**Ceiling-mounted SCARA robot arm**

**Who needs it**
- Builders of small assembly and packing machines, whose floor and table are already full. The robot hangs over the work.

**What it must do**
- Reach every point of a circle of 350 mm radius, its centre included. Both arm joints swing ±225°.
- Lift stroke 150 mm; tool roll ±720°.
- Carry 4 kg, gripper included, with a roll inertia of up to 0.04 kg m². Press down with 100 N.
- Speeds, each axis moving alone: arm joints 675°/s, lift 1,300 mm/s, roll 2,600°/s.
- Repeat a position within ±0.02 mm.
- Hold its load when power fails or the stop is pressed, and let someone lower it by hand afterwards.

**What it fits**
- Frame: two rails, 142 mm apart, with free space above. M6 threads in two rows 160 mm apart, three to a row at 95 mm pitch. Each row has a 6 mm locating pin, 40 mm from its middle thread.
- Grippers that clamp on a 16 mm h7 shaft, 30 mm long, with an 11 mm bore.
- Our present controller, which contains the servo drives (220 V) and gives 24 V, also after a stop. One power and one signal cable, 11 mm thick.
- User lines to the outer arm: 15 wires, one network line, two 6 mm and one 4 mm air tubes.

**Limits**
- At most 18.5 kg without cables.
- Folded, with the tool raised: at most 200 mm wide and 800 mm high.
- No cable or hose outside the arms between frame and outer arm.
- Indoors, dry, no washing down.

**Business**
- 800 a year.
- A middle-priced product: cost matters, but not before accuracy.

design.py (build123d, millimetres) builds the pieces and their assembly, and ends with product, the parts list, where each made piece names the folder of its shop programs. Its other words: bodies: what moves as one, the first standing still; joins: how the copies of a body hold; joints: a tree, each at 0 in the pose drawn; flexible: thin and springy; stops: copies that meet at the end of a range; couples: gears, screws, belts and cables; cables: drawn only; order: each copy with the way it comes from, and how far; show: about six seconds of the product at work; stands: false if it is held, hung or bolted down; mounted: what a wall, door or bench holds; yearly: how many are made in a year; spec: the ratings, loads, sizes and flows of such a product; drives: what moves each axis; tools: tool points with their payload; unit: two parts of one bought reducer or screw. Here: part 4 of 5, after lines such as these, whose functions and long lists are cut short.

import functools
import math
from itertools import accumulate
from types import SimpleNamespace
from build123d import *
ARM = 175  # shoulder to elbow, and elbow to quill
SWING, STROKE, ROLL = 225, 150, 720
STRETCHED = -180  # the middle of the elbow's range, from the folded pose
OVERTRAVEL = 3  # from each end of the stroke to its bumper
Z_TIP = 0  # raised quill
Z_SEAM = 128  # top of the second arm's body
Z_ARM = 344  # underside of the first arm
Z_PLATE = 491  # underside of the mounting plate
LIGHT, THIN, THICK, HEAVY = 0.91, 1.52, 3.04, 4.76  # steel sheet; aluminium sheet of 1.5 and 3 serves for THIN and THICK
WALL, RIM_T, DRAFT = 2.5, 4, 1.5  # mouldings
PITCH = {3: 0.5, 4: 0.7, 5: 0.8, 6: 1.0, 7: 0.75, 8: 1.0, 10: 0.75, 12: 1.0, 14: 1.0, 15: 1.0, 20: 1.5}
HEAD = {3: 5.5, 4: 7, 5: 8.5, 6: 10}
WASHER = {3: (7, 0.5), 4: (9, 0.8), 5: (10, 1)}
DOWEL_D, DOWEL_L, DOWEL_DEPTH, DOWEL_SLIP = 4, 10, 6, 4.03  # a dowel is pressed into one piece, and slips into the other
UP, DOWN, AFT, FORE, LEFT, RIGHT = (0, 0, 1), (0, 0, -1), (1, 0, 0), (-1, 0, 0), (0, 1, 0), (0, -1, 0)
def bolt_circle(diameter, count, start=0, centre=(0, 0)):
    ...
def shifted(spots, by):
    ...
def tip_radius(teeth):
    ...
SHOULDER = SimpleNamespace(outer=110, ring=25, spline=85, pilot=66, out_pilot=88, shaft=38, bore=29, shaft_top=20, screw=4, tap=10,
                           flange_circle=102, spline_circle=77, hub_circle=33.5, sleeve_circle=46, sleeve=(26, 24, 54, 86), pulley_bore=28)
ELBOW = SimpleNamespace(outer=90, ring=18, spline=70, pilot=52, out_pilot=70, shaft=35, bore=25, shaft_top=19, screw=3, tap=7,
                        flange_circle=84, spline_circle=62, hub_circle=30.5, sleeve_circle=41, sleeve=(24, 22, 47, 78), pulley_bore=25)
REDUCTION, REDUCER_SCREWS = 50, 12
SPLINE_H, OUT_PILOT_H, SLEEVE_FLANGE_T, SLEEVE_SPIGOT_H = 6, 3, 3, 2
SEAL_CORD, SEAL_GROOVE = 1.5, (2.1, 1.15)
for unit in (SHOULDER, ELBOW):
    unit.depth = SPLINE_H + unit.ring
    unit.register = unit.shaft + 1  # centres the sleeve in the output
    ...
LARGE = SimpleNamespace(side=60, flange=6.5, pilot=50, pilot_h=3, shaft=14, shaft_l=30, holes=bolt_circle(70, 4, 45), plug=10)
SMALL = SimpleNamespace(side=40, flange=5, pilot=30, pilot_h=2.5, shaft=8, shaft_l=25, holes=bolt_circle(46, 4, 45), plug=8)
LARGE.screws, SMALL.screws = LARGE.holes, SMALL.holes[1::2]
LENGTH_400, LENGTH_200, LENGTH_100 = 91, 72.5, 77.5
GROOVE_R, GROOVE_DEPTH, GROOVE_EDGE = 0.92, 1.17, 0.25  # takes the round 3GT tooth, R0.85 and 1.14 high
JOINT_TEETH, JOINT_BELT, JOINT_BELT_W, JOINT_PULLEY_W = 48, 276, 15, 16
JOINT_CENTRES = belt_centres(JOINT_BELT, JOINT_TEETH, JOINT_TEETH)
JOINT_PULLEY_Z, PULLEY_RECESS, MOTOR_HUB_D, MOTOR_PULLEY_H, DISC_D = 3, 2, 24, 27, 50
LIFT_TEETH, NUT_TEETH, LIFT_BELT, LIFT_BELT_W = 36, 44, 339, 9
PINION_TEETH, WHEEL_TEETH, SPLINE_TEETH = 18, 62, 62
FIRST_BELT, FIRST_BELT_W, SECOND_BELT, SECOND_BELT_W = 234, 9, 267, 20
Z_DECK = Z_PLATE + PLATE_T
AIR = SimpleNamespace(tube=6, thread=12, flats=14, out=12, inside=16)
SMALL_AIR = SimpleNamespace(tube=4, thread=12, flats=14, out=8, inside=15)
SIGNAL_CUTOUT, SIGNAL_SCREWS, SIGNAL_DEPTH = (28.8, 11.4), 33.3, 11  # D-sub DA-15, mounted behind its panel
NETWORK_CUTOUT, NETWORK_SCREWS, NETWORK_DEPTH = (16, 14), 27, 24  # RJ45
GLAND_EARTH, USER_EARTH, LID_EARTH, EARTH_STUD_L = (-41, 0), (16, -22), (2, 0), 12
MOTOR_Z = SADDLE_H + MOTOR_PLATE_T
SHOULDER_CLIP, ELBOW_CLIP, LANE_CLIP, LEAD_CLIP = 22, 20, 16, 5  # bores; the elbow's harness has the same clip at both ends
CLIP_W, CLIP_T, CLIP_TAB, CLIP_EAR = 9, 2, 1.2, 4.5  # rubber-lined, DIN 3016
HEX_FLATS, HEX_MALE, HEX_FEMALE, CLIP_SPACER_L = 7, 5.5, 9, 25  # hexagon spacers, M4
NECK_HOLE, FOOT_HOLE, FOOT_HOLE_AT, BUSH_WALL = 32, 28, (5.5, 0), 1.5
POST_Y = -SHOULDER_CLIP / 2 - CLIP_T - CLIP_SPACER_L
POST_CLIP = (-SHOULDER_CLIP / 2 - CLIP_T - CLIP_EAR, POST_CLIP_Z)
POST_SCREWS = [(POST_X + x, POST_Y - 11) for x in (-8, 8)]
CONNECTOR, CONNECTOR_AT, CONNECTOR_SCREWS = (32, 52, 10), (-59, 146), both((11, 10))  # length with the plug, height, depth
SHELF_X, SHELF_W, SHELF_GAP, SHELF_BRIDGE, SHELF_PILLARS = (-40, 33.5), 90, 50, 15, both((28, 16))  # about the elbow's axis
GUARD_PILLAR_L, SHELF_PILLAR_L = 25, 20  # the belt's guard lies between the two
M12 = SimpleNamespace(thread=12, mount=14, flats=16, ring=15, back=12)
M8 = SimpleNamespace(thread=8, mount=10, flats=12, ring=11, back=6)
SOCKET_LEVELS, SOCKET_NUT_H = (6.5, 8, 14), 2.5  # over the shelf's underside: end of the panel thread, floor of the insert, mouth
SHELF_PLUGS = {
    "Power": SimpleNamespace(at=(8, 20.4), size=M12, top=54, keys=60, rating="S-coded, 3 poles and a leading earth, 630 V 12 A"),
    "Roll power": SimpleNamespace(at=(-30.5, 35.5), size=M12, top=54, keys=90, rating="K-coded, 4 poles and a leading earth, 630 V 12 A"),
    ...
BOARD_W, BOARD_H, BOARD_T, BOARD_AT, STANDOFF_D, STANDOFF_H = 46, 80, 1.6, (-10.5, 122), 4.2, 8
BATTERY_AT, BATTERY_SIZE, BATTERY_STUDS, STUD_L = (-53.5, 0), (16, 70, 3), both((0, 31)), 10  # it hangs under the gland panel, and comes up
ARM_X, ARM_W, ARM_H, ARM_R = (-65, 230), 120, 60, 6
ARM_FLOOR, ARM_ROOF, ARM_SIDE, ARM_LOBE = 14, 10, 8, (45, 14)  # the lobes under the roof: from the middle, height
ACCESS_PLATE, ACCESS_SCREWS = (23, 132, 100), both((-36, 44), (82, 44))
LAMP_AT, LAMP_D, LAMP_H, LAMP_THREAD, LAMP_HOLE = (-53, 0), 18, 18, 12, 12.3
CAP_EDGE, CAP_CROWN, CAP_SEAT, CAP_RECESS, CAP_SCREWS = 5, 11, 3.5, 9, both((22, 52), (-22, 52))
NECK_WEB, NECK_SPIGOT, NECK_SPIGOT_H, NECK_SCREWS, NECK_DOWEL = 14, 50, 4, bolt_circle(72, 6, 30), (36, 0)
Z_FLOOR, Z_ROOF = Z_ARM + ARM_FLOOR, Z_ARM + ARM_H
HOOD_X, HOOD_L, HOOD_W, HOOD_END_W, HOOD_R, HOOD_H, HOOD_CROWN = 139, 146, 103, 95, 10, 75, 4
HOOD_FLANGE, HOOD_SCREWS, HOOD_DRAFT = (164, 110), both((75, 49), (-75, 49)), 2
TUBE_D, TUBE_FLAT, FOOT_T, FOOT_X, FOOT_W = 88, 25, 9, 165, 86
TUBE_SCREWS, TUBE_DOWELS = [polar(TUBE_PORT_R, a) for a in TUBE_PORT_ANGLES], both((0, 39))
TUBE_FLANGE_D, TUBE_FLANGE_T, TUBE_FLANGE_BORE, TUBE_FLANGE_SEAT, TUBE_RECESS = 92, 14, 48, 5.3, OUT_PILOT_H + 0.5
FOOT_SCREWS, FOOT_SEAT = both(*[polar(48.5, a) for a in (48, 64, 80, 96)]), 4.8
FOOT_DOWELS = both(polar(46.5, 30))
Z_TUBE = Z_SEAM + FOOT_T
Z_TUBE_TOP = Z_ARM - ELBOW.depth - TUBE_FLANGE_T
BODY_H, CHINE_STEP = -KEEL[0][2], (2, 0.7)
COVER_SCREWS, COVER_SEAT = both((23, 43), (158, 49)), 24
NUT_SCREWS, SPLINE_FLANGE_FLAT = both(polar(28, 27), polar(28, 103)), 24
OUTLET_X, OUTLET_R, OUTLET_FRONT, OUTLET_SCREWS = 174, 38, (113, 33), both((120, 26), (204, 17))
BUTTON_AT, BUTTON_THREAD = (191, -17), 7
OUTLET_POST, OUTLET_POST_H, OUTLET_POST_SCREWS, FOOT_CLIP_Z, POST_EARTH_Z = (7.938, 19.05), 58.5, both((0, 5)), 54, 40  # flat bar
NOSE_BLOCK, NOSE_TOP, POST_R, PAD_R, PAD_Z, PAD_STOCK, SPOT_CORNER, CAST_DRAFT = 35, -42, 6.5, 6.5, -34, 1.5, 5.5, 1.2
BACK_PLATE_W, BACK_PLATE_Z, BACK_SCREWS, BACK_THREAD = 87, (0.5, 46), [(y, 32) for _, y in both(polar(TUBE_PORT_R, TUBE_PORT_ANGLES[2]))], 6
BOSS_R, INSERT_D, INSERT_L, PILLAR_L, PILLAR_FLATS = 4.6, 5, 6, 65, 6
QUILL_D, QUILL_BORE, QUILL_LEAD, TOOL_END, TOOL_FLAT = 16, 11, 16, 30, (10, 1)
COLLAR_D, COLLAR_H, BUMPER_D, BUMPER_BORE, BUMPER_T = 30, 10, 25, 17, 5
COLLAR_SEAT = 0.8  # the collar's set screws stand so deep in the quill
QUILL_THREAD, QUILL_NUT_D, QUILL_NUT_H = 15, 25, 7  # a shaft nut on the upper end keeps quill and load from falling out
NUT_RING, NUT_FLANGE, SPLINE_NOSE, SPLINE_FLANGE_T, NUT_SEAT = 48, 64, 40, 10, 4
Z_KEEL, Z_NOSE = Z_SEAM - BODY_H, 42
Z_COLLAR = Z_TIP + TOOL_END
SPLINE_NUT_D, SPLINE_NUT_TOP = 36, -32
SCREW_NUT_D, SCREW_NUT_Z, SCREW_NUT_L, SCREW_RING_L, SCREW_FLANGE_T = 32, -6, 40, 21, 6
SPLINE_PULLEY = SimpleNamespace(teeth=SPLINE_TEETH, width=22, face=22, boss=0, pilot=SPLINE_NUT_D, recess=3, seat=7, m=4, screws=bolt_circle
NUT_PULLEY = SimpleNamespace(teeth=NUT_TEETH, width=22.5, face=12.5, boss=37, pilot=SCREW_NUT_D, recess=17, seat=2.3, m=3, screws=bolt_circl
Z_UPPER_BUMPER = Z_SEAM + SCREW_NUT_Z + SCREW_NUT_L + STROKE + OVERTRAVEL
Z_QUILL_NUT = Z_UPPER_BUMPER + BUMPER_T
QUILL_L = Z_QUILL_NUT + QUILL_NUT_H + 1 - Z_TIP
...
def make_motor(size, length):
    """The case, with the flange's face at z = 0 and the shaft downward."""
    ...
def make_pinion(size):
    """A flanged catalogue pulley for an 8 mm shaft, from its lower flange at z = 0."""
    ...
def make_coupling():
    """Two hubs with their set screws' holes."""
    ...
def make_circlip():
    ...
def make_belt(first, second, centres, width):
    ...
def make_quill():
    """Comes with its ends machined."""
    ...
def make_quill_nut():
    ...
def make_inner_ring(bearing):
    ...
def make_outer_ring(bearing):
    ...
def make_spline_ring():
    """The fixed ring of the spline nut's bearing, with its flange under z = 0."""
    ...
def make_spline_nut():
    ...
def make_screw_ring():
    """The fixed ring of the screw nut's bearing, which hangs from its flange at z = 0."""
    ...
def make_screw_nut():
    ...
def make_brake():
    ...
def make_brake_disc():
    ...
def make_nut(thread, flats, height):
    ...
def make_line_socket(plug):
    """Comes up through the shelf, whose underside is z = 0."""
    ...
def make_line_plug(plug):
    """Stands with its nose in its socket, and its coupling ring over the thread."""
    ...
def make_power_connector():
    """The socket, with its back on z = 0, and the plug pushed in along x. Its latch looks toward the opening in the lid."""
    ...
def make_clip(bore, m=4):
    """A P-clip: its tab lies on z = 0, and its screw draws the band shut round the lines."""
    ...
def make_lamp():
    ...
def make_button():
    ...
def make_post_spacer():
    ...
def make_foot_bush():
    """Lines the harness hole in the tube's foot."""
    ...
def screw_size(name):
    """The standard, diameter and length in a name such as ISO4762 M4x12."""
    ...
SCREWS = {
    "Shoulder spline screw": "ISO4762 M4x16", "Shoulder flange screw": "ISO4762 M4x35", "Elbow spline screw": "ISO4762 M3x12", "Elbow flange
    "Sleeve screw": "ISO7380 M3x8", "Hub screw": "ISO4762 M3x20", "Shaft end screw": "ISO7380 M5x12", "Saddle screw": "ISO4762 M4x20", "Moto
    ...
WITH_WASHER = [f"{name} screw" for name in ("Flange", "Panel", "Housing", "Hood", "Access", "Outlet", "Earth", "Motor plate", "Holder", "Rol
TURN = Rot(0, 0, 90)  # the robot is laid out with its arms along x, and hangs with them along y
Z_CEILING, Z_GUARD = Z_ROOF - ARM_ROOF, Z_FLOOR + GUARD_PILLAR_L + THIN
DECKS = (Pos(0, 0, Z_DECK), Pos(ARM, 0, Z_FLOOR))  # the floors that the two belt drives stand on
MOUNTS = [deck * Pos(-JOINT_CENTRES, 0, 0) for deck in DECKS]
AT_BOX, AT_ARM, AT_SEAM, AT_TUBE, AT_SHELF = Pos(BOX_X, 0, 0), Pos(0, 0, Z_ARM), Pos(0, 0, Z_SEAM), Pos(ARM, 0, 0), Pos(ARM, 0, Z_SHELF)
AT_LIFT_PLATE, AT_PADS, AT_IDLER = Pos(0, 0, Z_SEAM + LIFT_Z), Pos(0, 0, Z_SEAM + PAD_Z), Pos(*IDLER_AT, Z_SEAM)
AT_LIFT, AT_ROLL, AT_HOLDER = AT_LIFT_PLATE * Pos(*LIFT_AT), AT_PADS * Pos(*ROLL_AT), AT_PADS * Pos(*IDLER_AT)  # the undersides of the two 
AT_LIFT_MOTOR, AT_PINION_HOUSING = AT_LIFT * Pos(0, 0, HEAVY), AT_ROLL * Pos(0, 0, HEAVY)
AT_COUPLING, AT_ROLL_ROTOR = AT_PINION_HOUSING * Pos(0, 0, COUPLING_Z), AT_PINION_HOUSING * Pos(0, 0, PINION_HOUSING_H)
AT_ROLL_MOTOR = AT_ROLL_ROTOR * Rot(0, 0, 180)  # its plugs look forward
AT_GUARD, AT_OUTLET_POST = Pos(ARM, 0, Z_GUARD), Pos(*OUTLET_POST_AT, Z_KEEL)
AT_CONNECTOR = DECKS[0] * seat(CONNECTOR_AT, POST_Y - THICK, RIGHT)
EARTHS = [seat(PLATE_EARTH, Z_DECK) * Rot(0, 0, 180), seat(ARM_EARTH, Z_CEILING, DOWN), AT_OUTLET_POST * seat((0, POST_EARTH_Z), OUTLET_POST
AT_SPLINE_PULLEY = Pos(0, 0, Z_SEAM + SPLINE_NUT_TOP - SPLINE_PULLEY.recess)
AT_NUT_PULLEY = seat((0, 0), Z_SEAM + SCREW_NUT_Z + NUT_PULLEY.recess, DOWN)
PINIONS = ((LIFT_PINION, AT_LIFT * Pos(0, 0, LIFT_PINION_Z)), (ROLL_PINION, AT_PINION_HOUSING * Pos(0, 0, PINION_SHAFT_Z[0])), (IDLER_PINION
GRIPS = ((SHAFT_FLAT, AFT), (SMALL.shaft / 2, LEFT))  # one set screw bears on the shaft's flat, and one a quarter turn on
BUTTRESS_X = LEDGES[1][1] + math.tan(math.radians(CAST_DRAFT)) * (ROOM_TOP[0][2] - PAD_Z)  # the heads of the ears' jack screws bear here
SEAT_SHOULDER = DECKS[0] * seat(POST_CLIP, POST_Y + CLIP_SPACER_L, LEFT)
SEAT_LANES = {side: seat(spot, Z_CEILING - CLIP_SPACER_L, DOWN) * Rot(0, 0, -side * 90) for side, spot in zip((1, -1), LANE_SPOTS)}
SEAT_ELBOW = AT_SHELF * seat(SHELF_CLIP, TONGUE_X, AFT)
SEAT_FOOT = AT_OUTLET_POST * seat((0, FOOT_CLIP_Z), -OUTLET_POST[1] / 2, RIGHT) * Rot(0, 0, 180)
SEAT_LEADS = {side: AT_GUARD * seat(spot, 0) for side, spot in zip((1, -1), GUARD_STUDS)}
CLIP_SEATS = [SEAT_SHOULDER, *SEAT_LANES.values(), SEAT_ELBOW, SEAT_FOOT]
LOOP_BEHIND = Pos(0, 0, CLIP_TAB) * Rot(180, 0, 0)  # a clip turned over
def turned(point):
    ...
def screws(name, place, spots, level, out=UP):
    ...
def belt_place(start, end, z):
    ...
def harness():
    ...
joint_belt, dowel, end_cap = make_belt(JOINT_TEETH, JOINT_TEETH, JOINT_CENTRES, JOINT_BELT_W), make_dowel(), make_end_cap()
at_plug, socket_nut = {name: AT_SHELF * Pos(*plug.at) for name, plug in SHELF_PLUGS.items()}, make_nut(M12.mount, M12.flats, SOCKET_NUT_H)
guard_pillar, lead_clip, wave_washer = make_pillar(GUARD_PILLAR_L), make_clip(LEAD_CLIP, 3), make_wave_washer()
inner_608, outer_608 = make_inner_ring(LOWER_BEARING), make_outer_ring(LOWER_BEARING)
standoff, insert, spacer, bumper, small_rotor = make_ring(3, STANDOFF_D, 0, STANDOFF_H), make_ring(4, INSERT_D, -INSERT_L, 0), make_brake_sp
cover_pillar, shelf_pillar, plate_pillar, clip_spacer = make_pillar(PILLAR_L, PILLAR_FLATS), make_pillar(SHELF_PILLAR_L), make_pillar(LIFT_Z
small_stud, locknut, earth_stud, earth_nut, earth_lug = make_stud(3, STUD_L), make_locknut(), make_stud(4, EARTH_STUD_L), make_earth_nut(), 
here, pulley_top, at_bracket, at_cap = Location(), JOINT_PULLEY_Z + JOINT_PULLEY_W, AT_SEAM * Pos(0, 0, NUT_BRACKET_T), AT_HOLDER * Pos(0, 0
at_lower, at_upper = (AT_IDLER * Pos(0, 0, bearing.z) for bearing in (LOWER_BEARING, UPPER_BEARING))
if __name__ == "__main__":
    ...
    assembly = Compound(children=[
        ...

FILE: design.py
        *[screw for mount in MOUNTS for screw in screws("Shaft end screw", mount, [(0, 0)], JOINT_PULLEY_Z - THICK, DOWN)],  # Shaft end screw
        *[TURN * mount * Pos(0, 0, JOINT_PULLEY_Z + 0.5) * joint_belt for mount in MOUNTS],  # Joint belt
        # The harness's clips and plugs
        TURN * DECKS[0] * make_harness_post(),  # Harness post-1
        *screws("Post screw", DECKS[0], POST_SCREWS, THICK),  # Post screw
        TURN * AT_CONNECTOR * make_power_connector(),  # Power connector-1
        *screws("Connector screw", AT_CONNECTOR, CONNECTOR_SCREWS, CONNECTOR[2]),  # Connector screw
        TURN * SEAT_SHOULDER * Rot(180, 0, 0) * make_post_spacer(),  # Post spacer-1
        *screws("Post screw", DECKS[0], [POST_CLIP], POST_Y - THICK, RIGHT),  # Post screw
        *[TURN * place * Rot(180, 0, 0) * clip_spacer for place in SEAT_LANES.values()],  # Clip spacer
        TURN * SEAT_SHOULDER * make_clip(SHOULDER_CLIP),  # Shoulder clip-1
        TURN * SEAT_LANES[1] * LOOP_BEHIND * make_clip(LANE_CLIP),  # Left lane clip-1
        TURN * SEAT_LANES[-1] * LOOP_BEHIND * make_clip(LANE_CLIP),  # Right lane clip-1
        TURN * SEAT_ELBOW * LOOP_BEHIND * make_clip(ELBOW_CLIP),  # Elbow clip-1
        TURN * SEAT_FOOT * LOOP_BEHIND * make_clip(ELBOW_CLIP),  # Foot clip-1

        *[screw for place in CLIP_SEATS for screw in screws("Clip screw", place, [(0, 0)], CLIP_TAB)],  # Clip screw
        *[TURN * AT_GUARD * at * guard_pillar for at in seats(SHELF_PILLARS, -THIN, DOWN)],  # Guard pillar
        TURN * AT_GUARD * Rot(180, 0, 0) * make_belt_guard(),  # Belt guard-1
        *[TURN * place * Pos(0, 0, -THIN) * small_stud for place in SEAT_LEADS.values()],  # Guard stud
        *[TURN * place * lead_clip for place in SEAT_LEADS.values()],  # Lead clip
        *[TURN * place * Pos(0, 0, CLIP_TAB) * Rot(0, 0, 30) * locknut for place in SEAT_LEADS.values()],  # Guard nut
        *[TURN * AT_SHELF * at * shelf_pillar for at in seats(SHELF_PILLARS, 0, DOWN)],  # Shelf pillar
        TURN * AT_SHELF * make_plug_shelf(),  # Plug shelf-1
        *screws("Shelf screw", AT_SHELF, SHELF_PILLARS, THICK),  # Shelf screw
        TURN * at_plug["Power"] * make_line_socket(SHELF_PLUGS["Power"]),  # Power socket-1
        TURN * at_plug["Power"] * make_line_plug(SHELF_PLUGS["Power"]),  # Power plug-1
        TURN * at_plug["Roll power"] * make_line_socket(SHELF_PLUGS["Roll power"]),  # Roll power socket-1
        TURN * at_plug["Roll power"] * make_line_plug(SHELF_PLUGS["Roll power"]),  # Roll power plug-1
        TURN * at_plug["Data"] * make_line_socket(SHELF_PLUGS["Data"]),  # Data socket-1
        TURN * at_plug["Data"] * make_line_plug(SHELF_PLUGS["Data"]),  # Data plug-1
        TURN * at_plug["User"] * make_line_socket(SHELF_PLUGS["User"]),  # User socket-1
        TURN * at_plug["User"] * make_line_plug(SHELF_PLUGS["User"]),  # User plug-1
        TURN * at_plug["Ethernet"] * make_line_socket(SHELF_PLUGS["Ethernet"]),  # Ethernet socket-1
        TURN * at_plug["Ethernet"] * make_line_plug(SHELF_PLUGS["Ethernet"]),  # Ethernet plug-1
        TURN * at_plug["Brake"] * make_line_socket(SHELF_PLUGS["Brake"]),  # Brake socket-1
        TURN * at_plug["Brake"] * make_line_plug(SHELF_PLUGS["Brake"]),  # Brake plug-1
        *[TURN * place * Pos(0, 0, THICK) * Rot(0, 0, 30) * socket_nut for name, place in at_plug.items() if SHELF_PLUGS[name].size is M12],  # Socket nut
        TURN * at_plug["Brake"] * Pos(0, 0, THICK) * Rot(0, 0, 30) * make_nut(M8.mount, M8.flats, SOCKET_NUT_H),  # Brake socket nut-1
        # First arm
        TURN * Pos(0, 0, Z_ROOF) * make_neck(),  # Neck-1
        TURN * seat(NECK_DOWEL, Z_ROOF - 4.5) * dowel,  # Neck dowel-1
        TURN * AT_ARM * make_first_arm(),  # First arm-1
        *screws("Neck screw", here, NECK_SCREWS, Z_CEILING, DOWN),  # Neck screw
        *[TURN * Location(Plane((x, 0, Z_ARM + ARM_H / 2), x_dir=UP, z_dir=out)) * end_cap for x, out in zip(ARM_X, (FORE, AFT))],  # End cap
        *[screw for x, out in zip(ARM_X, (FORE, AFT)) for screw in screws("Cap screw", AT_ARM, cap_screws(), x + out[0] * CAP_SEAT, out)],  # Cap screw
        TURN * Pos(HOOD_X, 0, Z_ROOF) * make_hood(),  # Hood-1
        *screws("Hood screw", Pos(HOOD_X, 0, Z_ROOF), HOOD_SCREWS, RIM_T),  # Hood screw
        TURN * Pos(0, 0, Z_ARM - THIN) * make_access_plate(),  # Access plate-1
        *screws("Access screw", AT_ARM, ACCESS_SCREWS, -THIN, DOWN),  # Access screw
        TURN * seat(LAMP_AT, Z_ARM) * make_lamp(),  # Lamp-1
        TURN * seat(LAMP_AT, Z_FLOOR) * make_nut(LAMP_THREAD, 15, 3),  # Lamp nut-1
        # Elbow tube and second arm
        TURN * AT_TUBE * Pos(0, 0, Z_TUBE_TOP) * make_tube_flange(),  # Tube flange-1
        TURN * AT_TUBE * Pos(0, 0, Z_TUBE) * make_elbow_tube(),  # Elbow tube-1
        TURN * AT_TUBE * AT_SEAM * make_tube_foot(),  # Tube foot-1
        TURN * AT_TUBE * Pos(*FOOT_HOLE_AT, Z_SEAM) * make_foot_bush(),  # Foot bush-1
        *[TURN * AT_TUBE * at * dowel for level in (Z_TUBE_TOP - 5.5, Z_TUBE - 4.5) for at in seats(TUBE_DOWELS, level)],  # Tube dowel
        *screws("Tube top screw", AT_TUBE, TUBE_SCREWS, Z_TUBE_TOP + TUBE_FLANGE_SEAT),  # Tube top screw
        *screws("Tube bottom screw", AT_TUBE, TUBE_SCREWS, Z_SEAM, DOWN),  # Tube bottom screw
        *screws("Foot screw", AT_TUBE, FOOT_SCREWS, Z_SEAM + FOOT_SEAT),  # Foot screw
        TURN * AT_TUBE * AT_SEAM * Location(Plane.YZ.offset(-TUBE_FLAT - LIGHT)) * make_back_plate(),  # Back plate-1
        *screws("Back screw", AT_TUBE * AT_SEAM, BACK_SCREWS, -TUBE_FLAT - LIGHT, FORE),  # Back screw
        TURN * AT_SEAM * make_second_arm(),  # Second arm-1
        *[TURN * AT_SEAM * at * dowel for at in seats(shifted(FOOT_DOWELS, (ARM, 0)) + NUT_BRACKET_DOWELS, -5.5)],  # Body dowel
        TURN * AT_SEAM * make_tower_cover(),  # Tower cover-1
        *[TURN * AT_SEAM * at * insert for at in seats(COVER_SCREWS[:2], PILLAR_L, DOWN) + seats(COVER_SCREWS[2:], 0, DOWN)],  # Cover insert
        *[TURN * AT_SEAM * at * cover_pillar for at in seats(COVER_SCREWS[:2], 0)],  # Cover pillar
        *screws("Cover screw", AT_SEAM, COVER_SCREWS, -COVER_SEAT, DOWN),  # Cover screw
        TURN * Pos(0, 0, Z_KEEL - THIN) * make_outlet_plate(),  # Outlet plate-1
        *screws("Outlet screw", here, OUTLET_SCREWS, Z_KEEL - THIN, DOWN),  # Outlet screw
        TURN * AT_OUTLET_POST * make_outlet_post(),  # Outlet post-1
        *screws("Outlet screw", AT_OUTLET_POST, OUTLET_POST_SCREWS, -THIN, DOWN),  # Outlet screw
        TURN * seat(BUTTON_AT, Z_KEEL - THIN, DOWN) * make_button(),  # Brake button-1
        TURN * seat(BUTTON_AT, Z_KEEL) * make_nut(BUTTON_THREAD, 10, 2),  # Button nut-1
        # Roll drive
        TURN * Pos(0, 0, Z_KEEL) * make_spline_ring(),  # Spline nut ring-1
        TURN * Pos(0, 0, Z_KEEL) * make_spline_nut(),  # Spline nut-1
        *screws("Spline ring screw", here, NUT_SCREWS, Z_KEEL - NUT_SEAT, DOWN),  # Spline ring screw
        TURN * AT_SPLINE_PULLEY * make_spline_pulley(),  # Spline pulley-1
        *screws("Spline pulley screw", AT_SPLINE_PULLEY, SPLINE_PULLEY.screws, SPLINE_PULLEY.recess + SPLINE_PULLEY.seat),  # Spline pulley screw
        TURN * AT_HOLDER * make_bearing_holder(),  # Bearing holder-1
        *screws("Holder screw", AT_HOLDER, HOLDER_SCREWS, HOLDER_EAR_T),  # Holder screw
        *screws("Roll jack screw", AT_PADS, EAR_JACKS, BUTTRESS_X + JACK_HEAD, FORE),  # Roll jack screw
        *screws("Roll jack screw", AT_PADS, [PLATE_JACK], ROLL_PLATE_FRONT - JACK_HEAD, AFT),  # Roll jack screw
        TURN * at_lower * inner_608,  # Lower inner ring-1
        TURN * at_lower * outer_608,  # Lower outer ring-1
        TURN * at_upper * make_inner_ring(UPPER_BEARING),  # Upper inner ring-1
        TURN * at_upper * make_outer_ring(UPPER_BEARING),  # Upper outer ring-1
        TURN * at_upper * Pos(0, 0, BEARING_W) * wave_washer,  # Wave washer-1
        *[TURN * at_cap * at * dowel for at in seats(BEARING_CAP_DOWELS, -5.5)],  # Holder dowel
        TURN * at_cap * make_bearing_cap(),  # Bearing cap-1
        *screws("Bearing cap screw", at_cap, BEARING_CAP_SCREWS, BEARING_CAP_T),  # Bearing cap screw
        TURN * AT_IDLER * Pos(0, 0, IDLER_Z) * make_idler_shaft(),  # Idler shaft-1
        TURN * AT_IDLER * Pos(0, 0, WHEEL_Z) * make_idler_wheel(),  # Idler wheel-1
        *screws("Wheel screw", AT_IDLER, WHEEL_SCREWS, WHEEL_Z, DOWN),  # Wheel screw
        TURN * PINIONS[2][1] * make_pinion(IDLER_PINION),  # Idler pinion-1
        TURN * AT_PADS * make_roll_motor_plate(),  # Roll motor plate-1
        *screws("Roll plate screw", AT_PADS, ROLL_PADS, HEAVY),  # Roll plate screw
        TURN * AT_PINION_HOUSING * make_pinion_housing(),  # Pinion housing-1
        TURN * AT_PINION_HOUSING * make_pinion_shaft(),  # Pinion shaft-1
        *[TURN * AT_PINION_HOUSING * Pos(0, 0, z) * inner_608 for z in PINION_BEARINGS],  # Pinion inner ring
        *[TURN * AT_PINION_HOUSING * Pos(0, 0, z) * outer_608 for z in PINION_BEARINGS],  # Pinion outer ring
        TURN * AT_PINION_HOUSING * Pos(0, 0, PINION_BEARINGS[1] + BEARING_W) * wave_washer,  # Wave washer-2
        TURN * AT_PINION_HOUSING * Pos(0, 0, CIRCLIP_Z) * make_circlip(),  # Circlip-1
        TURN * AT_COUPLING * make_coupling(),  # Coupling-1
        *[screw for z in COUPLING_GRIPS for r, out in GRIPS for screw in screws("Coupling set screw", AT_COUPLING, [(0, z)], r + 5, out)],  # Coupling set screw
        TURN * AT_ROLL_MOTOR * make_motor(SMALL, LENGTH_100),  # Roll motor-1
        TURN * AT_ROLL_ROTOR * small_rotor,  # Roll rotor-1
        *screws("Roll motor screw", AT_ROLL_ROTOR, SMALL.screws, SMALL.flange),  # Roll motor screw
        TURN * PINIONS[1][1] * make_pinion(ROLL_PINION),  # Roll pinion-1
        TURN * belt_place(IDLER_AT, ROLL_AT, Z_SEAM + WHEEL_Z + 0.5) * make_belt(WHEEL_TEETH, PINION_TEETH, math.dist(IDLER_AT, ROLL_AT), FIRST_BELT_W),  # First roll belt-1
        TURN * Pos(0, 0, PINIONS[2][1].position.Z + 1.5) * make_belt(SPLINE_TEETH, PINION_TEETH, IDLER_AT[0], SECOND_BELT_W),  # Second roll belt-1
        # Lift drive
        TURN * AT_SEAM * make_nut_bracket(),  # Nut bracket-1
        *screws("Nut bracket screw", at_bracket, NUT_BRACKET_SCREWS, 0),  # Nut bracket screw
        TURN * at_bracket * make_screw_ring(),  # Screw nut ring-1
        TURN * at_bracket * make_screw_nut(),  # Screw nut-1
        *screws("Screw ring screw", at_bracket, SCREW_RING_SCREWS, SCREW_FLANGE_T),  # Screw ring screw
        TURN * AT_NUT_PULLEY * make_nut_pulley(),  # Nut pulley-1
        *screws("Nut pulley screw", AT_NUT_PULLEY, NUT_PULLEY.screws, NUT_PULLEY.recess + NUT_PULLEY.seat),  # Nut pulley screw
        *[TURN * AT_LIFT_PLATE * at * plate_pillar for at in seats(LIFT_POSTS, 0, DOWN)],  # Plate pillar
        TURN * AT_LIFT_PLATE * make_lift_motor_plate(),  # Lift motor plate-1
        *screws("Lift plate screw", AT_LIFT_PLATE, LIFT_POSTS, HEAVY),  # Lift plate screw
        *screws("Jack screw", AT_LIFT_PLATE, [(JACK_Y, JACK_Z)], NUT_BRACKET_END + 20, AFT),  # Jack screw
        TURN * AT_LIFT_PLATE * seat((JACK_Y, JACK_Z), TAB_X + HEAVY, AFT) * make_nut(4, HEAD[4], 3.2),  # Jack nut-1
        TURN * AT_LIFT_MOTOR * make_motor(SMALL, LENGTH_100),  # Lift motor-1
        TURN * AT_LIFT_MOTOR * small_rotor,  # Lift rotor-1
        *screws("Small motor screw", AT_LIFT_MOTOR, SMALL.screws, SMALL.flange),  # Small motor screw
        TURN * PINIONS[0][1] * make_pinion(LIFT_PINION),  # Lift pinion-1
        *[screw for size, place in PINIONS for z, out, r in size.grips for screw in screws("Pinion set screw", place, [(0, z)], r + 3, out)],  # Pinion set screw
        TURN * AT_LIFT * Pos(0, 0, LIFT_PINION_Z - HUB_H) * make_brake_hub(),  # Brake hub-1
        *[screw for r, out in GRIPS for screw in screws("Hub set screw", AT_LIFT, [(0, LIFT_PINION_Z - HUB_H / 2)], r + 5, out)],  # Hub set screw
        *[TURN * AT_LIFT * at * spacer for at in seats(BRAKE_SCREWS, -SPACER_L)],  # Brake spacer
        TURN * AT_LIFT * Pos(0, 0, -SPACER_L) * make_brake(),  # Lift brake-1
        TURN * AT_LIFT * Pos(0, 0, -SPACER_L) * make_brake_disc(),  # Brake disc-1
        *screws("Brake screw", AT_LIFT, BRAKE_SCREWS, -SPACER_L - BRAKE_FLANGE_T, DOWN),  # Brake screw
        TURN * belt_place((0, 0), LIFT_AT, PINIONS[0][1].position.Z + 1.5) * make_belt(NUT_TEETH, LIFT_TEETH, math.hypot(*LIFT_AT), LIFT_BELT_W),  # Lift belt-1
        # Quill
        TURN * Pos(0, 0, Z_TIP) * make_quill(),  # Quill-1
        TURN * Pos(0, 0, Z_COLLAR) * make_stop_collar(),  # Stop collar-1
        *[screw for out in (FORE, LEFT) for screw in screws("Collar screw", here, [(0, Z_COLLAR + COLLAR_H / 2)], sum(out) * (QUILL_D / 2 - COLLAR_SEAT + 6), out)],  # Collar screw
        TURN * Pos(0, 0, Z_QUILL_NUT) * make_quill_nut(),  # Quill nut-1
        *[TURN * Pos(0, 0, z) * bumper for z in (Z_COLLAR + COLLAR_H, Z_UPPER_BUMPER)],  # Bumper
    ])


# ======== Product

WHITE, GREY, WHITE_PLASTIC = "#e2e2ec paint", "#b2b2b8 paint", "#e2e2ec plastic"
ALLOY, PROFILE, SHEET, PLATE, FREE_STEEL = "aluminium 6061-T6", "aluminium 6063-T6", "steel DC01", "mild steel S235", "free-cutting steel 11SMnPb30"
OUTSIDE_SCREWS = [f"{name} screw" for name in ("Box", "Flange", "Panel", "Socket", "Housing", "Cap", "Hood", "Access", "Foot", "Cover", "Outlet", "Spline ring", "Earth")]
MADE = {
    "Mounting plate": (ALLOY, WHITE), "Box flange": (ALLOY, WHITE), "Base box": (PROFILE, WHITE), "Box lid": (PLATE, WHITE), "Gland panel": (ALLOY, WHITE), "User panel": (ALLOY, WHITE),
    "Board bracket": (PLATE, "zinc steel"), "Battery board": ("FR4", "green plastic"), "Shoulder housing": ("ABS", WHITE_PLASTIC), "Elbow housing": ("ABS", WHITE_PLASTIC),
    "Shoulder sleeve": (ALLOY, "aluminium"), "Elbow sleeve": (ALLOY, "aluminium"), "Shoulder pulley": (ALLOY, "aluminium"), "Elbow pulley": (ALLOY, "aluminium"),
    "Shoulder pulley flange": (SHEET, "zinc steel"), "Elbow pulley flange": (SHEET, "zinc steel"), "Motor pulley flange": (SHEET, "zinc steel"),
    "Motor saddle": (ALLOY, "aluminium"), "Motor plate": (PLATE, "zinc steel"), "Harness post": (PLATE, "zinc steel"), "Plug shelf": (PLATE, "zinc steel"),
    "Neck": (ALLOY, "aluminium"), "First arm": (ALLOY, WHITE), "End cap": ("ABS", WHITE_PLASTIC), "Hood": ("ABS", WHITE_PLASTIC), "Access plate": (ALLOY, WHITE),
    "Tube flange": (ALLOY, "aluminium"), "Elbow tube": (PROFILE, "aluminium"), "Tube foot": (ALLOY, WHITE), "Second arm": ("aluminium A356", GREY), "Tower cover": ("PC-ABS", WHITE_PLASTIC),
    "Outlet plate": (SHEET, GREY), "Spline pulley": (ALLOY, "aluminium"), "Bearing holder": (ALLOY, "aluminium"), "Bearing cap": (ALLOY, "aluminium"), "Idler shaft": ("steel C45", "blackened steel"),
    "Idler wheel": (ALLOY, "aluminium"), "Roll motor plate": (PLATE, "zinc steel"), "Nut bracket": (ALLOY, "aluminium"), "Nut pulley": (ALLOY, "aluminium"),
    "Lift motor plate": (PLATE, "zinc steel"), "Brake hub": ("steel C45", "blackened steel"), "Brake spacer": (FREE_STEEL, "zinc steel"), "Stop collar": (FREE_STEEL, "nickel"),
    "Bumper": ("rubber NBR", "black rubber"), "Back plate": (SHEET, WHITE), "Belt guard": (SHEET, "zinc steel"), "Outlet post": (ALLOY, "aluminium"),
    "Shoulder sleeve bush": ("acetal (POM)", "white plastic"), "Elbow sleeve bush": ("acetal (POM)", "white plastic"), "Pinion housing": (ALLOY, "aluminium"), "Pinion shaft": ("steel C45", "blackened steel"),
}


def each(name, last, first=1):
    return [f"{name}-{k}" for k in range(first, last + 1)]


def one(*names):
    return [f"{name}-1" for name in names]


def share(name, count, k):
    """The copies at place k, such as the shoulder (0) or the elbow (1), where each place has so many."""
    return each(name, count * (k + 1), count * k + 1)


def threads(spots, level, m, depth, male=False):
    return [{"male": male, "d": m, "pitch": PITCH[m], "from": [x, y, level], "to": [x, y, level - depth]} for x, y in spots]


def bought(name, finish, grams, tapped_holes=(), material="steel"):
    return {"bought": name, "finish": finish, "material": material, "grams": grams, **({"threads": list(tapped_holes)} if tapped_holes else {})}


def captive_screw(name):
    standard, m, length = screw_size(SCREWS[name])
    title = f"{'cross-recessed pan' if standard == 'ISO7045' else 'socket'} head screw M{m} x {length} with captive {'toothed washer' if name == 'Earth screw' else 'washer, ISO 10644'}"
    return bought(title, "stainless steel" if name in OUTSIDE_SCREWS else "blackened steel", round(m * m * (length + 3 * m) / 160, 1), threads([(0, 0)], 0, m, length - WASHER[m][1], True))


def reducer(joint, unit, name, grams):
    return {
        f"{joint} circular spline": bought(name, "steel", grams[0], threads(unit.spline_screws, 0, unit.screw, unit.tap)),
        f"{joint} flexspline": bought(name, "blackened steel", grams[1], threads(unit.sleeve_screws, -unit.depth - OUT_PILOT_H, 3, -6)),
        f"{joint} wave generator": bought(name, "steel", grams[2], threads(unit.hub_screws, unit.shaft_top, 3, 7)),
        f"{joint} upper seal": {"bought": f"ORING {unit.pilot + 1}x{SEAL_CORD}", "material": "rubber NBR"},
        f"{joint} lower seal": {"bought": f"ORING {unit.out_pilot + 1}x{SEAL_CORD}", "material": "rubber NBR"},
    }


def servo(joint, name, grams, size):
    return {f"{joint} motor": bought(name, "black paint", grams[0]), f"{joint} rotor": bought(name, "steel", grams[1], threads([(0, 0)], -size.shaft_l, 5, -11) if size is LARGE else ())}


def pinion(size, grams):
    bore = SMALL.shaft / 2
    reach = [size.hub_d / 2 if z > size.width + 2 else tip_radius(size.teeth) - GROOVE_DEPTH for z, _, _ in size.grips]
    holes = [{"male": False, "d": 3, "pitch": PITCH[3], "from": [r * x, r * y, z], "to": [bore * x, bore * y, z]} for r, (z, (x, y, _), _) in zip(reach, size.grips)]
    return bought(f"flanged timing pulley 3GT, {size.teeth} teeth, {size.width} wide, bore 8", "aluminium", grams, holes, "aluminium")


def belt(length, width, grams):
    return bought(f"timing belt {length}-3GT-{width}", "black rubber", grams, material="rubber")


def pillar(length, grams):
    return bought(f"hexagon spacer M4 x {length}, male and female", "zinc steel", grams, threads([(0, 0)], 0, 4, -HEX_FEMALE) + threads([(0, 0)], length, 4, -HEX_MALE, True))


def clip(bore):
    return bought(f"rubber-lined P-clip {bore} x {CLIP_W}, DIN 3016", "zinc steel", round(2 + bore / 4))


def line_connector(name, plug):
    size, (shoulder, floor, mouth) = plug.size, SOCKET_LEVELS
    outside = threads([(0, 0)], shoulder, size.mount, shoulder, True) + threads([(0, 0)], mouth, size.thread, mouth - shoulder, True)
    return {f"{name} socket": bought(f"round panel socket M{size.thread}, {plug.rating}", "nickel", size.thread, outside, "brass"),
            f"{name} plug": bought(f"round cable plug M{size.thread}, {plug.rating}", "black plastic", size.thread, threads([(0, 0)], floor, size.thread, floor - mouth), "PA6")}


def coupling():
    holes = [{"male": False, "d": 3, "pitch": PITCH[3], "from": [COUPLING_D / 2 * x, COUPLING_D / 2 * y, z], "to": [SMALL.shaft / 2 * x, SMALL.shaft / 2 * y, z]} for z in COUPLING_GRIPS for x, y, _ in (AFT, LEFT)]
    return bought(f"bellows coupling {COUPLING_D} x {COUPLING_L}, bores 8 H7, 1.5 N m (3 peak)", "aluminium", 16, holes, "aluminium")


def put(copies, way, travel):
    return {"put": [copies] if isinstance(copies, str) else list(copies), "from": turned(way), "travel": travel}


def steered(copy, *moves):
    """Comes in by several straight moves, listed from its place outward."""
    return {"put": [copy], "path": [turned(move) for move in moves]}


def group(name, steps, way, travel):
    return [{"group": name, "steps": [{"put": steps[0]}, *steps[1:]]}, put(f"@{name}", way, travel)]


def steered_group(name, steps, *moves):
    return [group(name, steps, UP, 0)[0], steered(f"@{name}", *moves)]


def set_screws(name, k, ways, travel):
    return [put(copy, out, travel) for copy, out in zip(share(f"{name} set screw", 2, k), ways)]


def reducer_steps(joint, k):
    return [one(f"{joint} circular spline", f"{joint} flexspline", f"{joint} wave generator"), put(f"{joint} upper seal-1", UP, 40), put(f"{joint} lower seal-1", DOWN, 20),
            put(f"{joint} sleeve-1", DOWN, 90), put(share("Sleeve screw", 3, k), DOWN, 15)]


def drive_steps(joint, k):
    """The belt comes down on the motor's pulley and over the reducer's, which then gets its flange."""
    n = k + 1
    motor = [one(f"{joint} motor", f"{joint} rotor"), put(f"Motor plate-{n}", DOWN, 40), put(share("Motor screw", 4, k), UP, 100), put(f"Motor pulley-{n}", DOWN, 35),
             put(f"Joint belt-{n}", DOWN, 20), put(f"Motor pulley flange-{n}", DOWN, 10), put(f"Shaft end screw-{n}", DOWN, 20)]
    saddle, lowered, tension = [put("Motor saddle-1", UP, 40)], group(f"{joint.lower()} motor", motor, UP, 60), [put("Tension screw-1", FORE, 20)]
    if k:  # the elbow's tension screw goes in with its saddle, lies drawn back while the motor comes down, and is turned through the notch in the roof
        saddle, tension = steered_group("elbow saddle", [["Motor saddle-2"], put("Tension screw-2", FORE, 20)], (14, 0, 0), (0, 0, 60)), []
        lowered[1]["aside"] = {"Tension screw-2": turned((-6, 0, 0))}
    return [*saddle, put(share("Saddle screw", 4, k), UP, 60), put(f"{joint} pulley-1", UP, 60), *lowered, put(f"{joint} pulley flange-1", UP, 50), put(share("Hub screw", 6, k), UP, 50),
            put(f"{joint} sleeve bush-1", UP, 15), *tension, put(share("Motor plate screw", 4, k), UP, 100)]


def union_steps(k, out):
    return [put(share("Air fitting", 2, k) + [f"Small air fitting-{k + 1}"], out, 25), put(share("Air fitting nut", 3, k), [-v for v in out], 25)]


def port_steps(k, out):
    return [*union_steps(k, out), put([f"Signal socket-{k + 1}", f"Network socket-{k + 1}"], [-v for v in out], 20), put(share("Socket screw", 2, k) + share("Jack post", 2, k), out, 15)]

def stud_steps(n):
    return [put(f"Earth stud-{n}", UP, 15), put(f"Earth lug-{n + len(EARTHS)}", DOWN, 15), put(f"Earth nut-{n}", DOWN, 15)]


def roll_steps():
    """Each belt passes its pinion's flange with its wide part, and the wheel goes into the first belt last. Idler and motor are lowered together, with their jack screws slack."""
    shaft = [["Pinion shaft-1"], put(one("Pinion inner ring", "Pinion outer ring"), DOWN, 30), put(["Pinion inner ring-2", "Pinion outer ring-2"], UP, 30)]
    coupled = [one("Roll motor", "Roll rotor"), put("Coupling-1", DOWN, 25), *set_screws("Coupling", 1, (AFT, LEFT), 10)]
    motor = [["Pinion housing-1"], *group("pinion shaft", shaft, UP, 80), put("Wave washer-2", UP, 50), put("Circlip-1", UP, 50), put("Roll motor plate-1", DOWN, 30),
             *group("coupled motor", coupled, UP, 45), put(each("Roll motor screw", 2), UP, 140), *set_screws("Coupling", 0, (AFT, LEFT), 20), put("Roll pinion-1", DOWN, 25), *set_screws("Pinion", 1, (AFT, AFT), 10),
             steered("First roll belt-1", (Vector(ROLL_AT) - Vector(IDLER_AT)).normalized() * 30, (0, 0, -20))]
    drive = [["Bearing holder-1"], put(each("Holder dowel", 2), UP, 15), put(each("Roll jack screw", 2), FORE, 15), put("Roll jack screw-3", AFT, 15),
             put(one("Lower outer ring", "Lower inner ring"), UP, 40), put("Idler shaft-1", DOWN, 50), put("Idler pinion-1", UP, 35), *set_screws("Pinion", 2, (AFT, AFT), 15),
             put(one("Upper outer ring", "Upper inner ring"), UP, 15), steered("Second roll belt-1", (10.3, 0, 0), (0, 0, 40)), put("Wave washer-1", UP, 10), put("Bearing cap-1", UP, 15),
             put(each("Bearing cap screw", 2), UP, 25), *steered_group("roll motor", motor, (0, 0, -12), (70, 0, 0)), put("Idler wheel-1", DOWN, 15), put(each("Wheel screw", 3), DOWN, 15)]
    return [*group("roll drive", drive, UP, 65), put(each("Holder screw", 2) + each("Roll plate screw", 2), UP, 50)]


def lift_steps():
    """The belt goes round the pinion before the brake shuts it in. The bracket then comes down over the belt, and the nut's pulley into it."""
    motor = [["Lift motor plate-1"], put("Jack nut-1", AFT, 10), put("Jack screw-1", AFT, 25), put(one("Lift motor", "Lift rotor"), UP, 30), put(each("Small motor screw", 2), UP, 85),
             put("Lift pinion-1", DOWN, 25), *set_screws("Pinion", 0, (AFT, LEFT), 20), steered("Lift belt-1", Vector(LIFT_AT).normalized() * 105, (0, 0, -25)),
             put("Brake hub-1", DOWN, 15), *set_screws("Hub", 0, (AFT, LEFT), 10), put(each("Brake spacer", 3), DOWN, 15), put(one("Lift brake", "Brake disc"), DOWN, 15), put(each("Brake screw", 3), DOWN, 40)]
    return [put(each("Plate pillar", 3), UP, 20), *group("lift motor", motor, UP, 130), put("Nut bracket-1", UP, 35), put(each("Nut bracket screw", 4), UP, 45),
            *group("screw nut", [one("Screw nut ring", "Screw nut"), put("Nut pulley-1", DOWN, 25), put(each("Nut pulley screw", 6), DOWN, 20)], UP, 50), put(each("Screw ring screw", 6), UP, 35),
            put(each("Lift plate screw", 3), UP, 25)]


def drive_copies(joint, k):
    """What stands still on the link that carries the shoulder's or the elbow's drive."""
    return [*one(f"{joint} circular spline", f"{joint} upper seal", f"{joint} motor", f"{joint} housing"), *each(f"{joint} spline screw", REDUCER_SCREWS),
            *(c for name, count in (("Housing screw", 4), ("Motor saddle", 1), ("Saddle screw", 4), ("Motor plate", 1), ("Motor plate screw", 4), ("Tension screw", 1),
                                    ("Motor screw", 4), ("Joint belt", 1)) for c in share(name, count, k))]


def output_copies(joint, k):
    return [*one(f"{joint} flexspline", f"{joint} lower seal", f"{joint} sleeve", f"{joint} sleeve bush"), *each(f"{joint} flange screw", REDUCER_SCREWS), *share("Sleeve screw", 3, k)]


def union_copies(k):
    return [*share("Air fitting", 2, k), *share("Small air fitting", 1, k), *share("Air fitting nut", 3, k)]


def shelf_copies(half):
    return [f"{name} {half}-1" for name in SHELF_PLUGS]


def hinge(name, on, moves, at, limits=None):
    return {"name": name, "type": "hinge", "on": on, "moves": moves, "at": turned(at), "axis": list(UP), **({"range": limits} if limits else {})}


product = {
    "name": "Ceiling-mounted SCARA robot, 350 mm reach",
    "yearly": 800,
    "pieces": {
        **{name: {"folder": name.lower().replace(" ", "_"), "material": material, "finish": finish} for name, (material, finish) in MADE.items()},
        **{name: {"bought": size, **({"finish": "stainless steel"} if name in OUTSIDE_SCREWS else {})} for name, size in SCREWS.items() if name not in WITH_WASHER},
        **{name: captive_screw(name) for name in WITH_WASHER},
        **{name: {"bought": f"ISO2338 {DOWEL_D}x{DOWEL_L}"} for name in ("Neck dowel", "Tube dowel", "Body dowel", "Holder dowel")},
        "Jack nut": {"bought": "ISO4032 M4"},
        "Battery stud": {"bought": f"STUD M3x{STUD_L}", "finish": WHITE},
        "Guard stud": {"bought": f"STUD M3x{STUD_L}"},
        **{name: {"bought": "ISO10511 M3"} for name in ("Battery nut", "Guard nut")},
        "Earth stud": {"bought": f"STUD M4x{EARTH_STUD_L}", "finish": WHITE},
        "Earth nut": bought("nut M4 with captive toothed washer", "zinc steel", 1, threads([(0, 0)], 4, 4, 3.2)),
        "Standoff": {"bought": f"STANDOFF M3x{STANDOFF_H}"},
        "Cover insert": {"bought": f"INSERT M4x{INSERT_L}"},
        **{f"{level} {ring} ring": {"bought": f"BEARING {size.name}"} for level, size in (("Lower", LOWER_BEARING), ("Upper", UPPER_BEARING), ("Pinion", LOWER_BEARING)) for ring in ("inner", "outer")},
        "Wave washer": bought("wave washer for a 22 mm bearing, 1.6 high and 35 N at 1.0", "blackened steel", 0.3, material="spring steel"),
        "Circlip": {**bought("circlip for a 22 mm bore, DIN 472", "blackened steel", 1, material="spring steel"), "flexible": True},
        "Coupling": coupling(),
        **reducer("Shoulder", SHOULDER, "hollow strain wave reducer size 25, 50:1, with crossed-roller bearing and lip seals", (700, 1050, 350)),
        **reducer("Elbow", ELBOW, "hollow strain wave reducer size 20, large bore, 50:1, with crossed-roller bearing and lip seals", (440, 700, 240)),
        # The motors are sealed and have no fans. In a usual cycle the largest loses about 25 W, which goes through its flange into the link, and warms that by about 15 K.
        **servo("Shoulder", "AC servo motor 220 V 400 W, 1.27 N m (4.4 peak), 6000 rpm, multi-turn absolute encoder", (830, 280), LARGE),
        **servo("Elbow", "AC servo motor 220 V 200 W, 0.64 N m (2.2 peak), 6000 rpm, multi-turn absolute encoder", (600, 180), LARGE),
        **servo("Lift", "AC servo motor 220 V 100 W, 0.32 N m (1.1 peak), 6000 rpm, multi-turn absolute encoder (lift)", (360, 90), SMALL),
        **servo("Roll", "AC servo motor 220 V 100 W, 0.32 N m (1.1 peak), 6000 rpm, multi-turn absolute encoder (roll)", (360, 90), SMALL),
        "Quill": bought("ball screw spline 16 x 16, hollow", "steel", 265, threads([(0, 0)], QUILL_L, QUILL_THREAD, QUILL_L - Z_QUILL_NUT + Z_TIP, True)),
        "Quill nut": bought("self-locking shaft nut M15 x 1", "steel", 14, threads([(0, 0)], QUILL_NUT_H, QUILL_THREAD, QUILL_NUT_H)),
        "Screw nut": bought("ball screw spline 16 x 16, hollow", "steel", 190, threads(NUT_PULLEY.screws, SCREW_NUT_Z - NUT_BRACKET_T, 3, -7)),
        "Screw nut ring": bought("ball screw spline 16 x 16, hollow", "steel", 190),
        # The spline nut is sold with the quill as one matched unit, and is listed apart because it goes in first
        "Spline nut": bought("rotary ball spline nut 16 in its angular-contact bearing", "#d8d8de paint", 280, threads(SPLINE_PULLEY.screws, BODY_H + SPLINE_NUT_TOP, 4, 7)),
        "Spline nut ring": bought("rotary ball spline nut 16 in its angular-contact bearing", "#d8d8de paint", 240),
        "Lift brake": bought("spring-applied brake 24 V 6 W, 0.5 N m", "blackened steel", 150),
        "Brake disc": bought("spring-applied brake 24 V 6 W, 0.5 N m", "brown plastic", 5),
        "Motor pulley": bought(f"timing pulley 3GT, {JOINT_TEETH} teeth, {JOINT_PULLEY_W} wide, bore {LARGE.shaft} H7 with keyway", "aluminium", 68, material="aluminium"),
        "Lift pinion": pinion(LIFT_PINION, 28),
        "Roll pinion": pinion(ROLL_PINION, 6),
        "Idler pinion": pinion(IDLER_PINION, 10),
        "Joint belt": belt(JOINT_BELT, JOINT_BELT_W, 10),
        "Lift belt": belt(LIFT_BELT, LIFT_BELT_W, 8),
        "First roll belt": belt(FIRST_BELT, FIRST_BELT_W, 5),
        "Second roll belt": belt(SECOND_BELT, SECOND_BELT_W, 13),
        "Cable gland": bought("cable gland M20 x 1.5", "black plastic", 12, threads([(0, 0)], 0, 20, 9, True), "PA6"),
        "Gland nut": bought("gland locknut M20 x 1.5", "black plastic", 2, threads([(0, 0)], 5, 20, 5), "PA6"),
        "Air fitting": bought("push-in bulkhead union for 6 mm tube", "nickel", 16, threads([(0, 0)], 0, AIR.thread, AIR.inside, True), "brass"),
        "Small air fitting": bought("push-in bulkhead union for 4 mm tube", "nickel", 14, threads([(0, 0)], 0, AIR.thread, SMALL_AIR.inside, True), "brass"),
        "Air fitting nut": bought("bulkhead nut M12 x 1", "nickel", 2, threads([(0, 0)], 4, AIR.thread, 4), "brass"),
        "Signal socket": bought("D-sub socket, 15 poles, 30 V 0.5 A", "dark grey plastic", 9, threads(bolt_circle(SIGNAL_SCREWS, 2), 0, 3, 4)),
        "Jack post": bought("D-sub jack post, 4-40 UNC inside and M3 outside", "nickel", 0.7, threads([(0, 0)], 0, 3, 6, True), "brass"),
        "Network socket": bought("RJ45 panel socket Cat5e", "black plastic", 10, threads(bolt_circle(NETWORK_SCREWS, 2), 0, 3, 4)),
        "Power connector": bought("keyed and latched connector, 24 poles with a leading earth, 250 V 9 A, socket and plug", "white plastic", 22, material="PA6"),
        **{piece: entry for name, plug in SHELF_PLUGS.items() for piece, entry in line_connector(name, plug).items()},
        **{name: bought(f"panel nut M{m} x {PITCH[m]:g}", "nickel", 1, threads([(0, 0)], SOCKET_NUT_H, m, SOCKET_NUT_H), "brass") for name, m in (("Socket nut", M12.mount), ("Brake socket nut", M8.mount))},
        "Shoulder clip": clip(SHOULDER_CLIP), "Left lane clip": clip(LANE_CLIP), "Right lane clip": clip(LANE_CLIP), "Elbow clip": clip(ELBOW_CLIP), "Foot clip": clip(ELBOW_CLIP), "Lead clip": clip(LEAD_CLIP),
        "Foot bush": bought(f"push-in cable bush for a {FOOT_HOLE} mm hole", "black plastic", 2, material="PA6"),
        "Post spacer": bought(f"hexagon spacer M4 x {CLIP_SPACER_L}, female", "zinc steel", 6, threads([(0, 0)], CLIP_SPACER_L, 4, CLIP_SPACER_L)),
        "Clip spacer": pillar(CLIP_SPACER_L, 8), "Guard pillar": pillar(GUARD_PILLAR_L, 8), "Shelf pillar": pillar(SHELF_PILLAR_L, 6), "Plate pillar": pillar(LIFT_Z, 4), "Cover pillar": pillar(PILLAR_L, 16),
        "Lamp": bought("panel-mount LED indicator 24 V 0.5 W, M12 thread", "#a01018 plastic", 8, threads([(0, 0)], 0, LAMP_THREAD, -ARM_FLOOR - 4, True), "PC"),
        "Lamp nut": bought("panel nut M12 x 1", "nickel", 2, threads([(0, 0)], 3, LAMP_THREAD, 3), "brass"),
        "Brake button": bought("momentary push button 24 V 1 A", "nickel", 4, threads([(0, 0)], 0, BUTTON_THREAD, 8, True), "brass"),
        "Button nut": bought("panel nut M7 x 0.75", "nickel", 1, threads([(0, 0)], 2, BUTTON_THREAD, 2), "brass"),
        "Battery": bought("backup battery 3.6 V, a primary ER14505 cell in a holder", "#5a3c96 plastic", 24, material="PA6"),
        "Earth lug": bought("ring terminal M4 for the earth wire", "tin", 1, material="copper"),
    },
    "bodies": {
        "base": ["Mounting plate-1"],
        "shoulder rotor": one("Shoulder rotor", "Motor pulley", "Motor pulley flange", "Shaft end screw"),
        "shoulder input": one("Shoulder wave generator", "Shoulder pulley", "Shoulder pulley flange") + share("Hub screw", 6, 0),
        "first arm": [*one("First arm", "Neck", "Neck dowel", "Hood", "Access plate", "Lamp", "Lamp nut", "Plug shelf", "Left lane clip", "Right lane clip", "Elbow clip", "Belt guard", "Brake socket nut"),
                      *shelf_copies("socket"), *shelf_copies("plug"),
                      *output_copies("Shoulder", 0), *drive_copies("Elbow", 1), *union_copies(2), *each("Clip spacer", 2), *each("Clip screw", 4, 2), "Earth lug-2", "Earth screw-2",
                      *(c for name, count in (("Neck screw", 6), ("End cap", 2), ("Cap screw", 8), ("Hood screw", 4), ("Access screw", 4), ("Shelf pillar", 2), ("Shelf screw", 2),
                                              ("Guard pillar", 2), ("Guard stud", 2), ("Guard nut", 2), ("Lead clip", 2), ("Socket nut", 5)) for c in each(name, count))],
        "elbow rotor": ["Elbow rotor-1", "Motor pulley-2", "Motor pulley flange-2", "Shaft end screw-2"],
        "elbow input": one("Elbow wave generator", "Elbow pulley", "Elbow pulley flange") + share("Hub screw", 6, 1),
        "second arm": [*one("Second arm", "Tube flange", "Elbow tube", "Tube foot", "Foot bush", "Foot clip", "Tower cover", "Back plate", "Outlet plate", "Brake button", "Button nut", "Spline nut ring",
                            "Bearing holder", "Bearing cap", "Lower outer ring", "Upper outer ring", "Wave washer", "Roll motor plate", "Roll motor", "First roll belt", "Second roll belt",
                            "Nut bracket", "Screw nut ring", "Lift motor plate", "Jack screw", "Jack nut", "Lift motor", "Lift brake", "Lift belt", "Outlet post", "Pinion housing", "Circlip"),
                       *output_copies("Elbow", 1), *union_copies(1), *share("Socket screw", 2, 1), *share("Jack post", 2, 1), "Signal socket-2", "Network socket-2", "Earth lug-3", "Earth screw-3", "Clip screw-5", "Wave washer-2",
                       *(c for name, count in (("Tube dowel", 4), ("Tube top screw", 6), ("Tube bottom screw", 6), ("Foot screw", 8), ("Body dowel", 4), ("Cover insert", 4), ("Cover pillar", 2), ("Cover screw", 4),
                                               ("Outlet screw", 6), ("Back screw", 2), ("Spline ring screw", 4), ("Holder dowel", 2), ("Bearing cap screw", 2), ("Holder screw", 2), ("Roll jack screw", 3),
                                               ("Roll plate screw", 2), ("Nut bracket screw", 4), ("Screw ring screw", 6), ("Plate pillar", 3),
                                               ("Lift plate screw", 3), ("Small motor screw", 2), ("Roll motor screw", 2), ("Pinion outer ring", 2), ("Brake spacer", 3), ("Brake screw", 3)) for c in each(name, count))],
        "roll rotor": [*one("Roll rotor", "Coupling", "Pinion shaft", "Roll pinion"), *each("Coupling set screw", 4), *each("Pinion inner ring", 2), *share("Pinion set screw", 2, 1)],
        "idler": [*one("Idler shaft", "Idler wheel", "Idler pinion", "Lower inner ring", "Upper inner ring"), *share("Pinion set screw", 2, 2), *each("Wheel screw", 3)],
        "spline nut": one("Spline nut", "Spline pulley") + each("Spline pulley screw", 6),
        "lift rotor": one("Lift rotor", "Lift pinion", "Brake hub", "Brake disc") + each("Pinion set screw", 2) + each("Hub set screw", 2),
        "screw nut": one("Screw nut", "Nut pulley") + each("Nut pulley screw", 6),
        "quill": [*one("Quill", "Stop collar", "Quill nut"), *each("Collar screw", 2), *each("Bumper", 2)],
    },
    "joins": [
        ["Neck dowel-1", "Neck-1", "press"], ["Foot bush-1", "Tube foot-1", "press"],
        *[[c, "Elbow tube-1", "press"] for c in each("Tube dowel", 4)],
        *[[c, "Second arm-1", "press"] for c in each("Body dowel", 4)],
        *[[c, "Bearing holder-1", "press"] for c in each("Holder dowel", 2)],
        *[[c, "Tower cover-1", "press"] for c in each("Cover insert", 4)],  # knurled, and pressed in hot
        # Standoffs and studs clinch themselves into the sheet
        *[[c, "Board bracket-1", "press"] for c in each("Standoff", 4)],
        *[[c, "Gland panel-1", "press"] for c in each("Battery stud", 2)],
        *[[c, "Belt guard-1", "press"] for c in each("Guard stud", 2)],
        *[[c, sheet, "press"] for c, sheet in zip(each("Earth stud", 3), one("Gland panel", "Box lid", "User panel"))],
        *[[c, "Idler shaft-1", "press"] for c in one("Lower inner ring", "Upper inner ring")],
        *[[c, "Pinion shaft-1", "press"] for c in each("Pinion inner ring", 2)],
        ["Circlip-1", "Pinion housing-1", "snap"],
        *[[f"{joint} sleeve bush-1", f"{joint} sleeve-1", "snap"] for joint in ("Shoulder", "Elbow")],
        ["Idler pinion-1", "Idler shaft-1", "glue"], ["Roll pinion-1", "Pinion shaft-1", "glue"],  # with retaining compound, which lets go when it is warmed
        ["Bumper-1", "Stop collar-1", "glue"], ["Bumper-2", "Quill nut-1", "glue"],
    ],
    "joints": [
        hinge("shoulder", "base", "first arm", (0, 0, Z_PLATE - 16), [-SWING, SWING]),
        hinge("elbow", "first arm", "second arm", (ARM, 0, Z_ARM - 13), [STRETCHED - SWING, STRETCHED + SWING]),
        hinge("roll", "second arm", "spline nut", (0, 0, Z_KEEL + 11), [-ROLL, ROLL]),
        # The controller keeps the quill within its stroke, from 0 down
        {"name": "lift", "type": "slide", "on": "spline nut", "moves": "quill", "at": [0, 0, Z_KEEL + 11], "axis": list(UP), "range": [-STROKE - OVERTRAVEL, OVERTRAVEL]},
        hinge("shoulder input", "base", "shoulder input", (0, 0, Z_PLATE)),
        hinge("shoulder motor", "base", "shoulder rotor", (-JOINT_CENTRES, 0, Z_DECK + MOTOR_Z)),
        hinge("elbow input", "first arm", "elbow input", (ARM, 0, Z_ARM)),
        hinge("elbow motor", "first arm", "elbow rotor", (ARM - JOINT_CENTRES, 0, Z_FLOOR + MOTOR_Z)),
        hinge("idler", "second arm", "idler", (*IDLER_AT, Z_SEAM + PAD_Z + 10)),
        hinge("roll motor", "second arm", "roll rotor", AT_ROLL_MOTOR.position),
        hinge("screw nut", "second arm", "screw nut", (0, 0, Z_SEAM + NUT_BRACKET_T - 5)),
        hinge("lift motor", "second arm", "lift rotor", AT_LIFT_MOTOR.position),
    ],
    "stops": [{"joint": "lift", "at": OVERTRAVEL, "between": ["Bumper-1", "Spline nut-1"]}, {"joint": "lift", "at": -STROKE - OVERTRAVEL, "between": ["Bumper-2", "Screw nut-1"]}],
    "couples": [
        {"follows": "shoulder input", "drive": "shoulder", "ratio": -REDUCTION, "between": one("Shoulder wave generator", "Shoulder flexspline"), "unit": True},
        {"follows": "shoulder motor", "drive": "shoulder input", "between": one("Motor pulley", "Shoulder pulley"), "belt": "Joint belt-1"},
        {"follows": "elbow input", "drive": "elbow", "ratio": -REDUCTION, "between": one("Elbow wave generator", "Elbow flexspline"), "unit": True},
        {"follows": "elbow motor", "drive": "elbow input", "between": ["Motor pulley-2", "Elbow pulley-1"], "belt": "Joint belt-2"},
        {"follows": "idler", "drive": "roll", "between": one("Idler pinion", "Spline pulley"), "belt": "Second roll belt-1"},
        {"follows": "roll motor", "drive": "idler", "between": one("Roll pinion", "Idler wheel"), "belt": "First roll belt-1"},
        {"follows": "screw nut", "drive": "lift", "ratio": -360 / QUILL_LEAD, "between": one("Screw nut", "Quill"), "unit": True},
        {"follows": "lift motor", "drive": "screw nut", "between": one("Lift pinion", "Nut pulley"), "belt": "Lift belt-1"},
    ],
    "drives": [
        {"joint": "shoulder", "by": one("Shoulder motor", "Shoulder rotor"), "rated": 47, "peak": 127, "speed": 675},
        {"joint": "elbow", "by": one("Elbow motor", "Elbow rotor"), "rated": 24, "peak": 73, "speed": 675},
        {"joint": "lift", "by": one("Lift motor", "Lift rotor"), "rated": 130, "peak": 400, "speed": 1300, "brake": True, "with": "roll"},
        {"joint": "roll", "by": one("Roll motor", "Roll rotor"), "rated": 3.5, "peak": 11, "speed": 2600},
    ],
    "tools": [{"on": "Quill-1", "at": [0, 0, Z_TIP], "payload_kg": 4}],
    # Supply: everything comes from the controller (230 V, 2 kVA), whose two-channel stop circuit cuts the four drives and the brake output, but not the 24 V control supply.
    #   220 V three-phase from the drives, by the power gland and the power connector: shoulder motor 2.4 A (9.2 peak) on "shoulder power", 4 x 0.5 mm2; elbow motor 1.3 A (5.3) on "elbow power", 4 x 0.5;
    #     lift and roll motors 1.1 A (3.9) each on "lift power" and "roll power", 4 x 0.3. Each has its earth core, and its drive limits its current.
    #   Earth, by the power gland: to its stud in the gland panel, and on to the studs in lid and user panel; by the leading poles of the power connector to the screws in the plate,
    #     the first arm and the outlet post. Box and flange are screwed to lid and plate on bare faces, and so are the post to the outlet plate, that to the second arm, and the arm to the tube's foot.
    #   24 V 0.5 A control supply and the brake output, 0.25 A, on "supply" to J8 of the board. From J9, "brake" carries the coil's feed, behind a blocking diode, 0 V,
    #     and the control supply for the release button, behind the fuse F3: the button frees the quill after a stop too. The two-way suppressor D4 lets the coil swing to -37 V, so that its current
    #     is gone in half a time constant; the controller's brake output is a bare contact, without a diode of its own. The lamp, 24 V 0.02 A, is on "lamp" and "lamp return".
    #   5 V 0.8 A from the board's own regulator: J2 to J5 feed the shoulder, elbow, lift and roll encoders, 0.2 A each. Their four RS-485 pairs go by J1 and the signal gland; every screen meets the frame there.
    #   3.6 V from the battery on J6, through a diode and the fuse F2, keeps the encoders' turn counts; J7 takes the new battery before the old one comes out.
    #   User lines, base panel to outlet plate: 15 wires of 30 V 0.5 A, Cat5e, two 6 mm and one 4 mm air tubes at 0.59 MPa.
    # There are two harnesses, plugged together on the shelf. Every line is clipped on either side of its joint, and lies loose between, with a loop or a bow that gives the length that twisting takes.
    # The lines are torsion cable, free over 320 mm or more at each joint; the single wires to the first arm and its lamp are free over 280.
    # Each harness is laid and clamped untwisted in the middle of its joint's range: the shoulder's at 0, and the elbow's with the arm stretched, at -180, in the same pattern in both clips.
    # The elbow's harness comes wired, clipped and earthed to the outlet plate's post, and is drawn up through tube and sleeve by its plugs. Unplugged at the shelf or in the base, a harness lets its joint's belt pass.
    "cables": harness(),
    # The second arm is built and plugged in before its cover goes on. For service, with the elbow stretched and the quill down, the cover comes off 60 up, then forward, 1 to the side of the lift motor.
    "order": [
        {"put": ["Mounting plate-1"]},
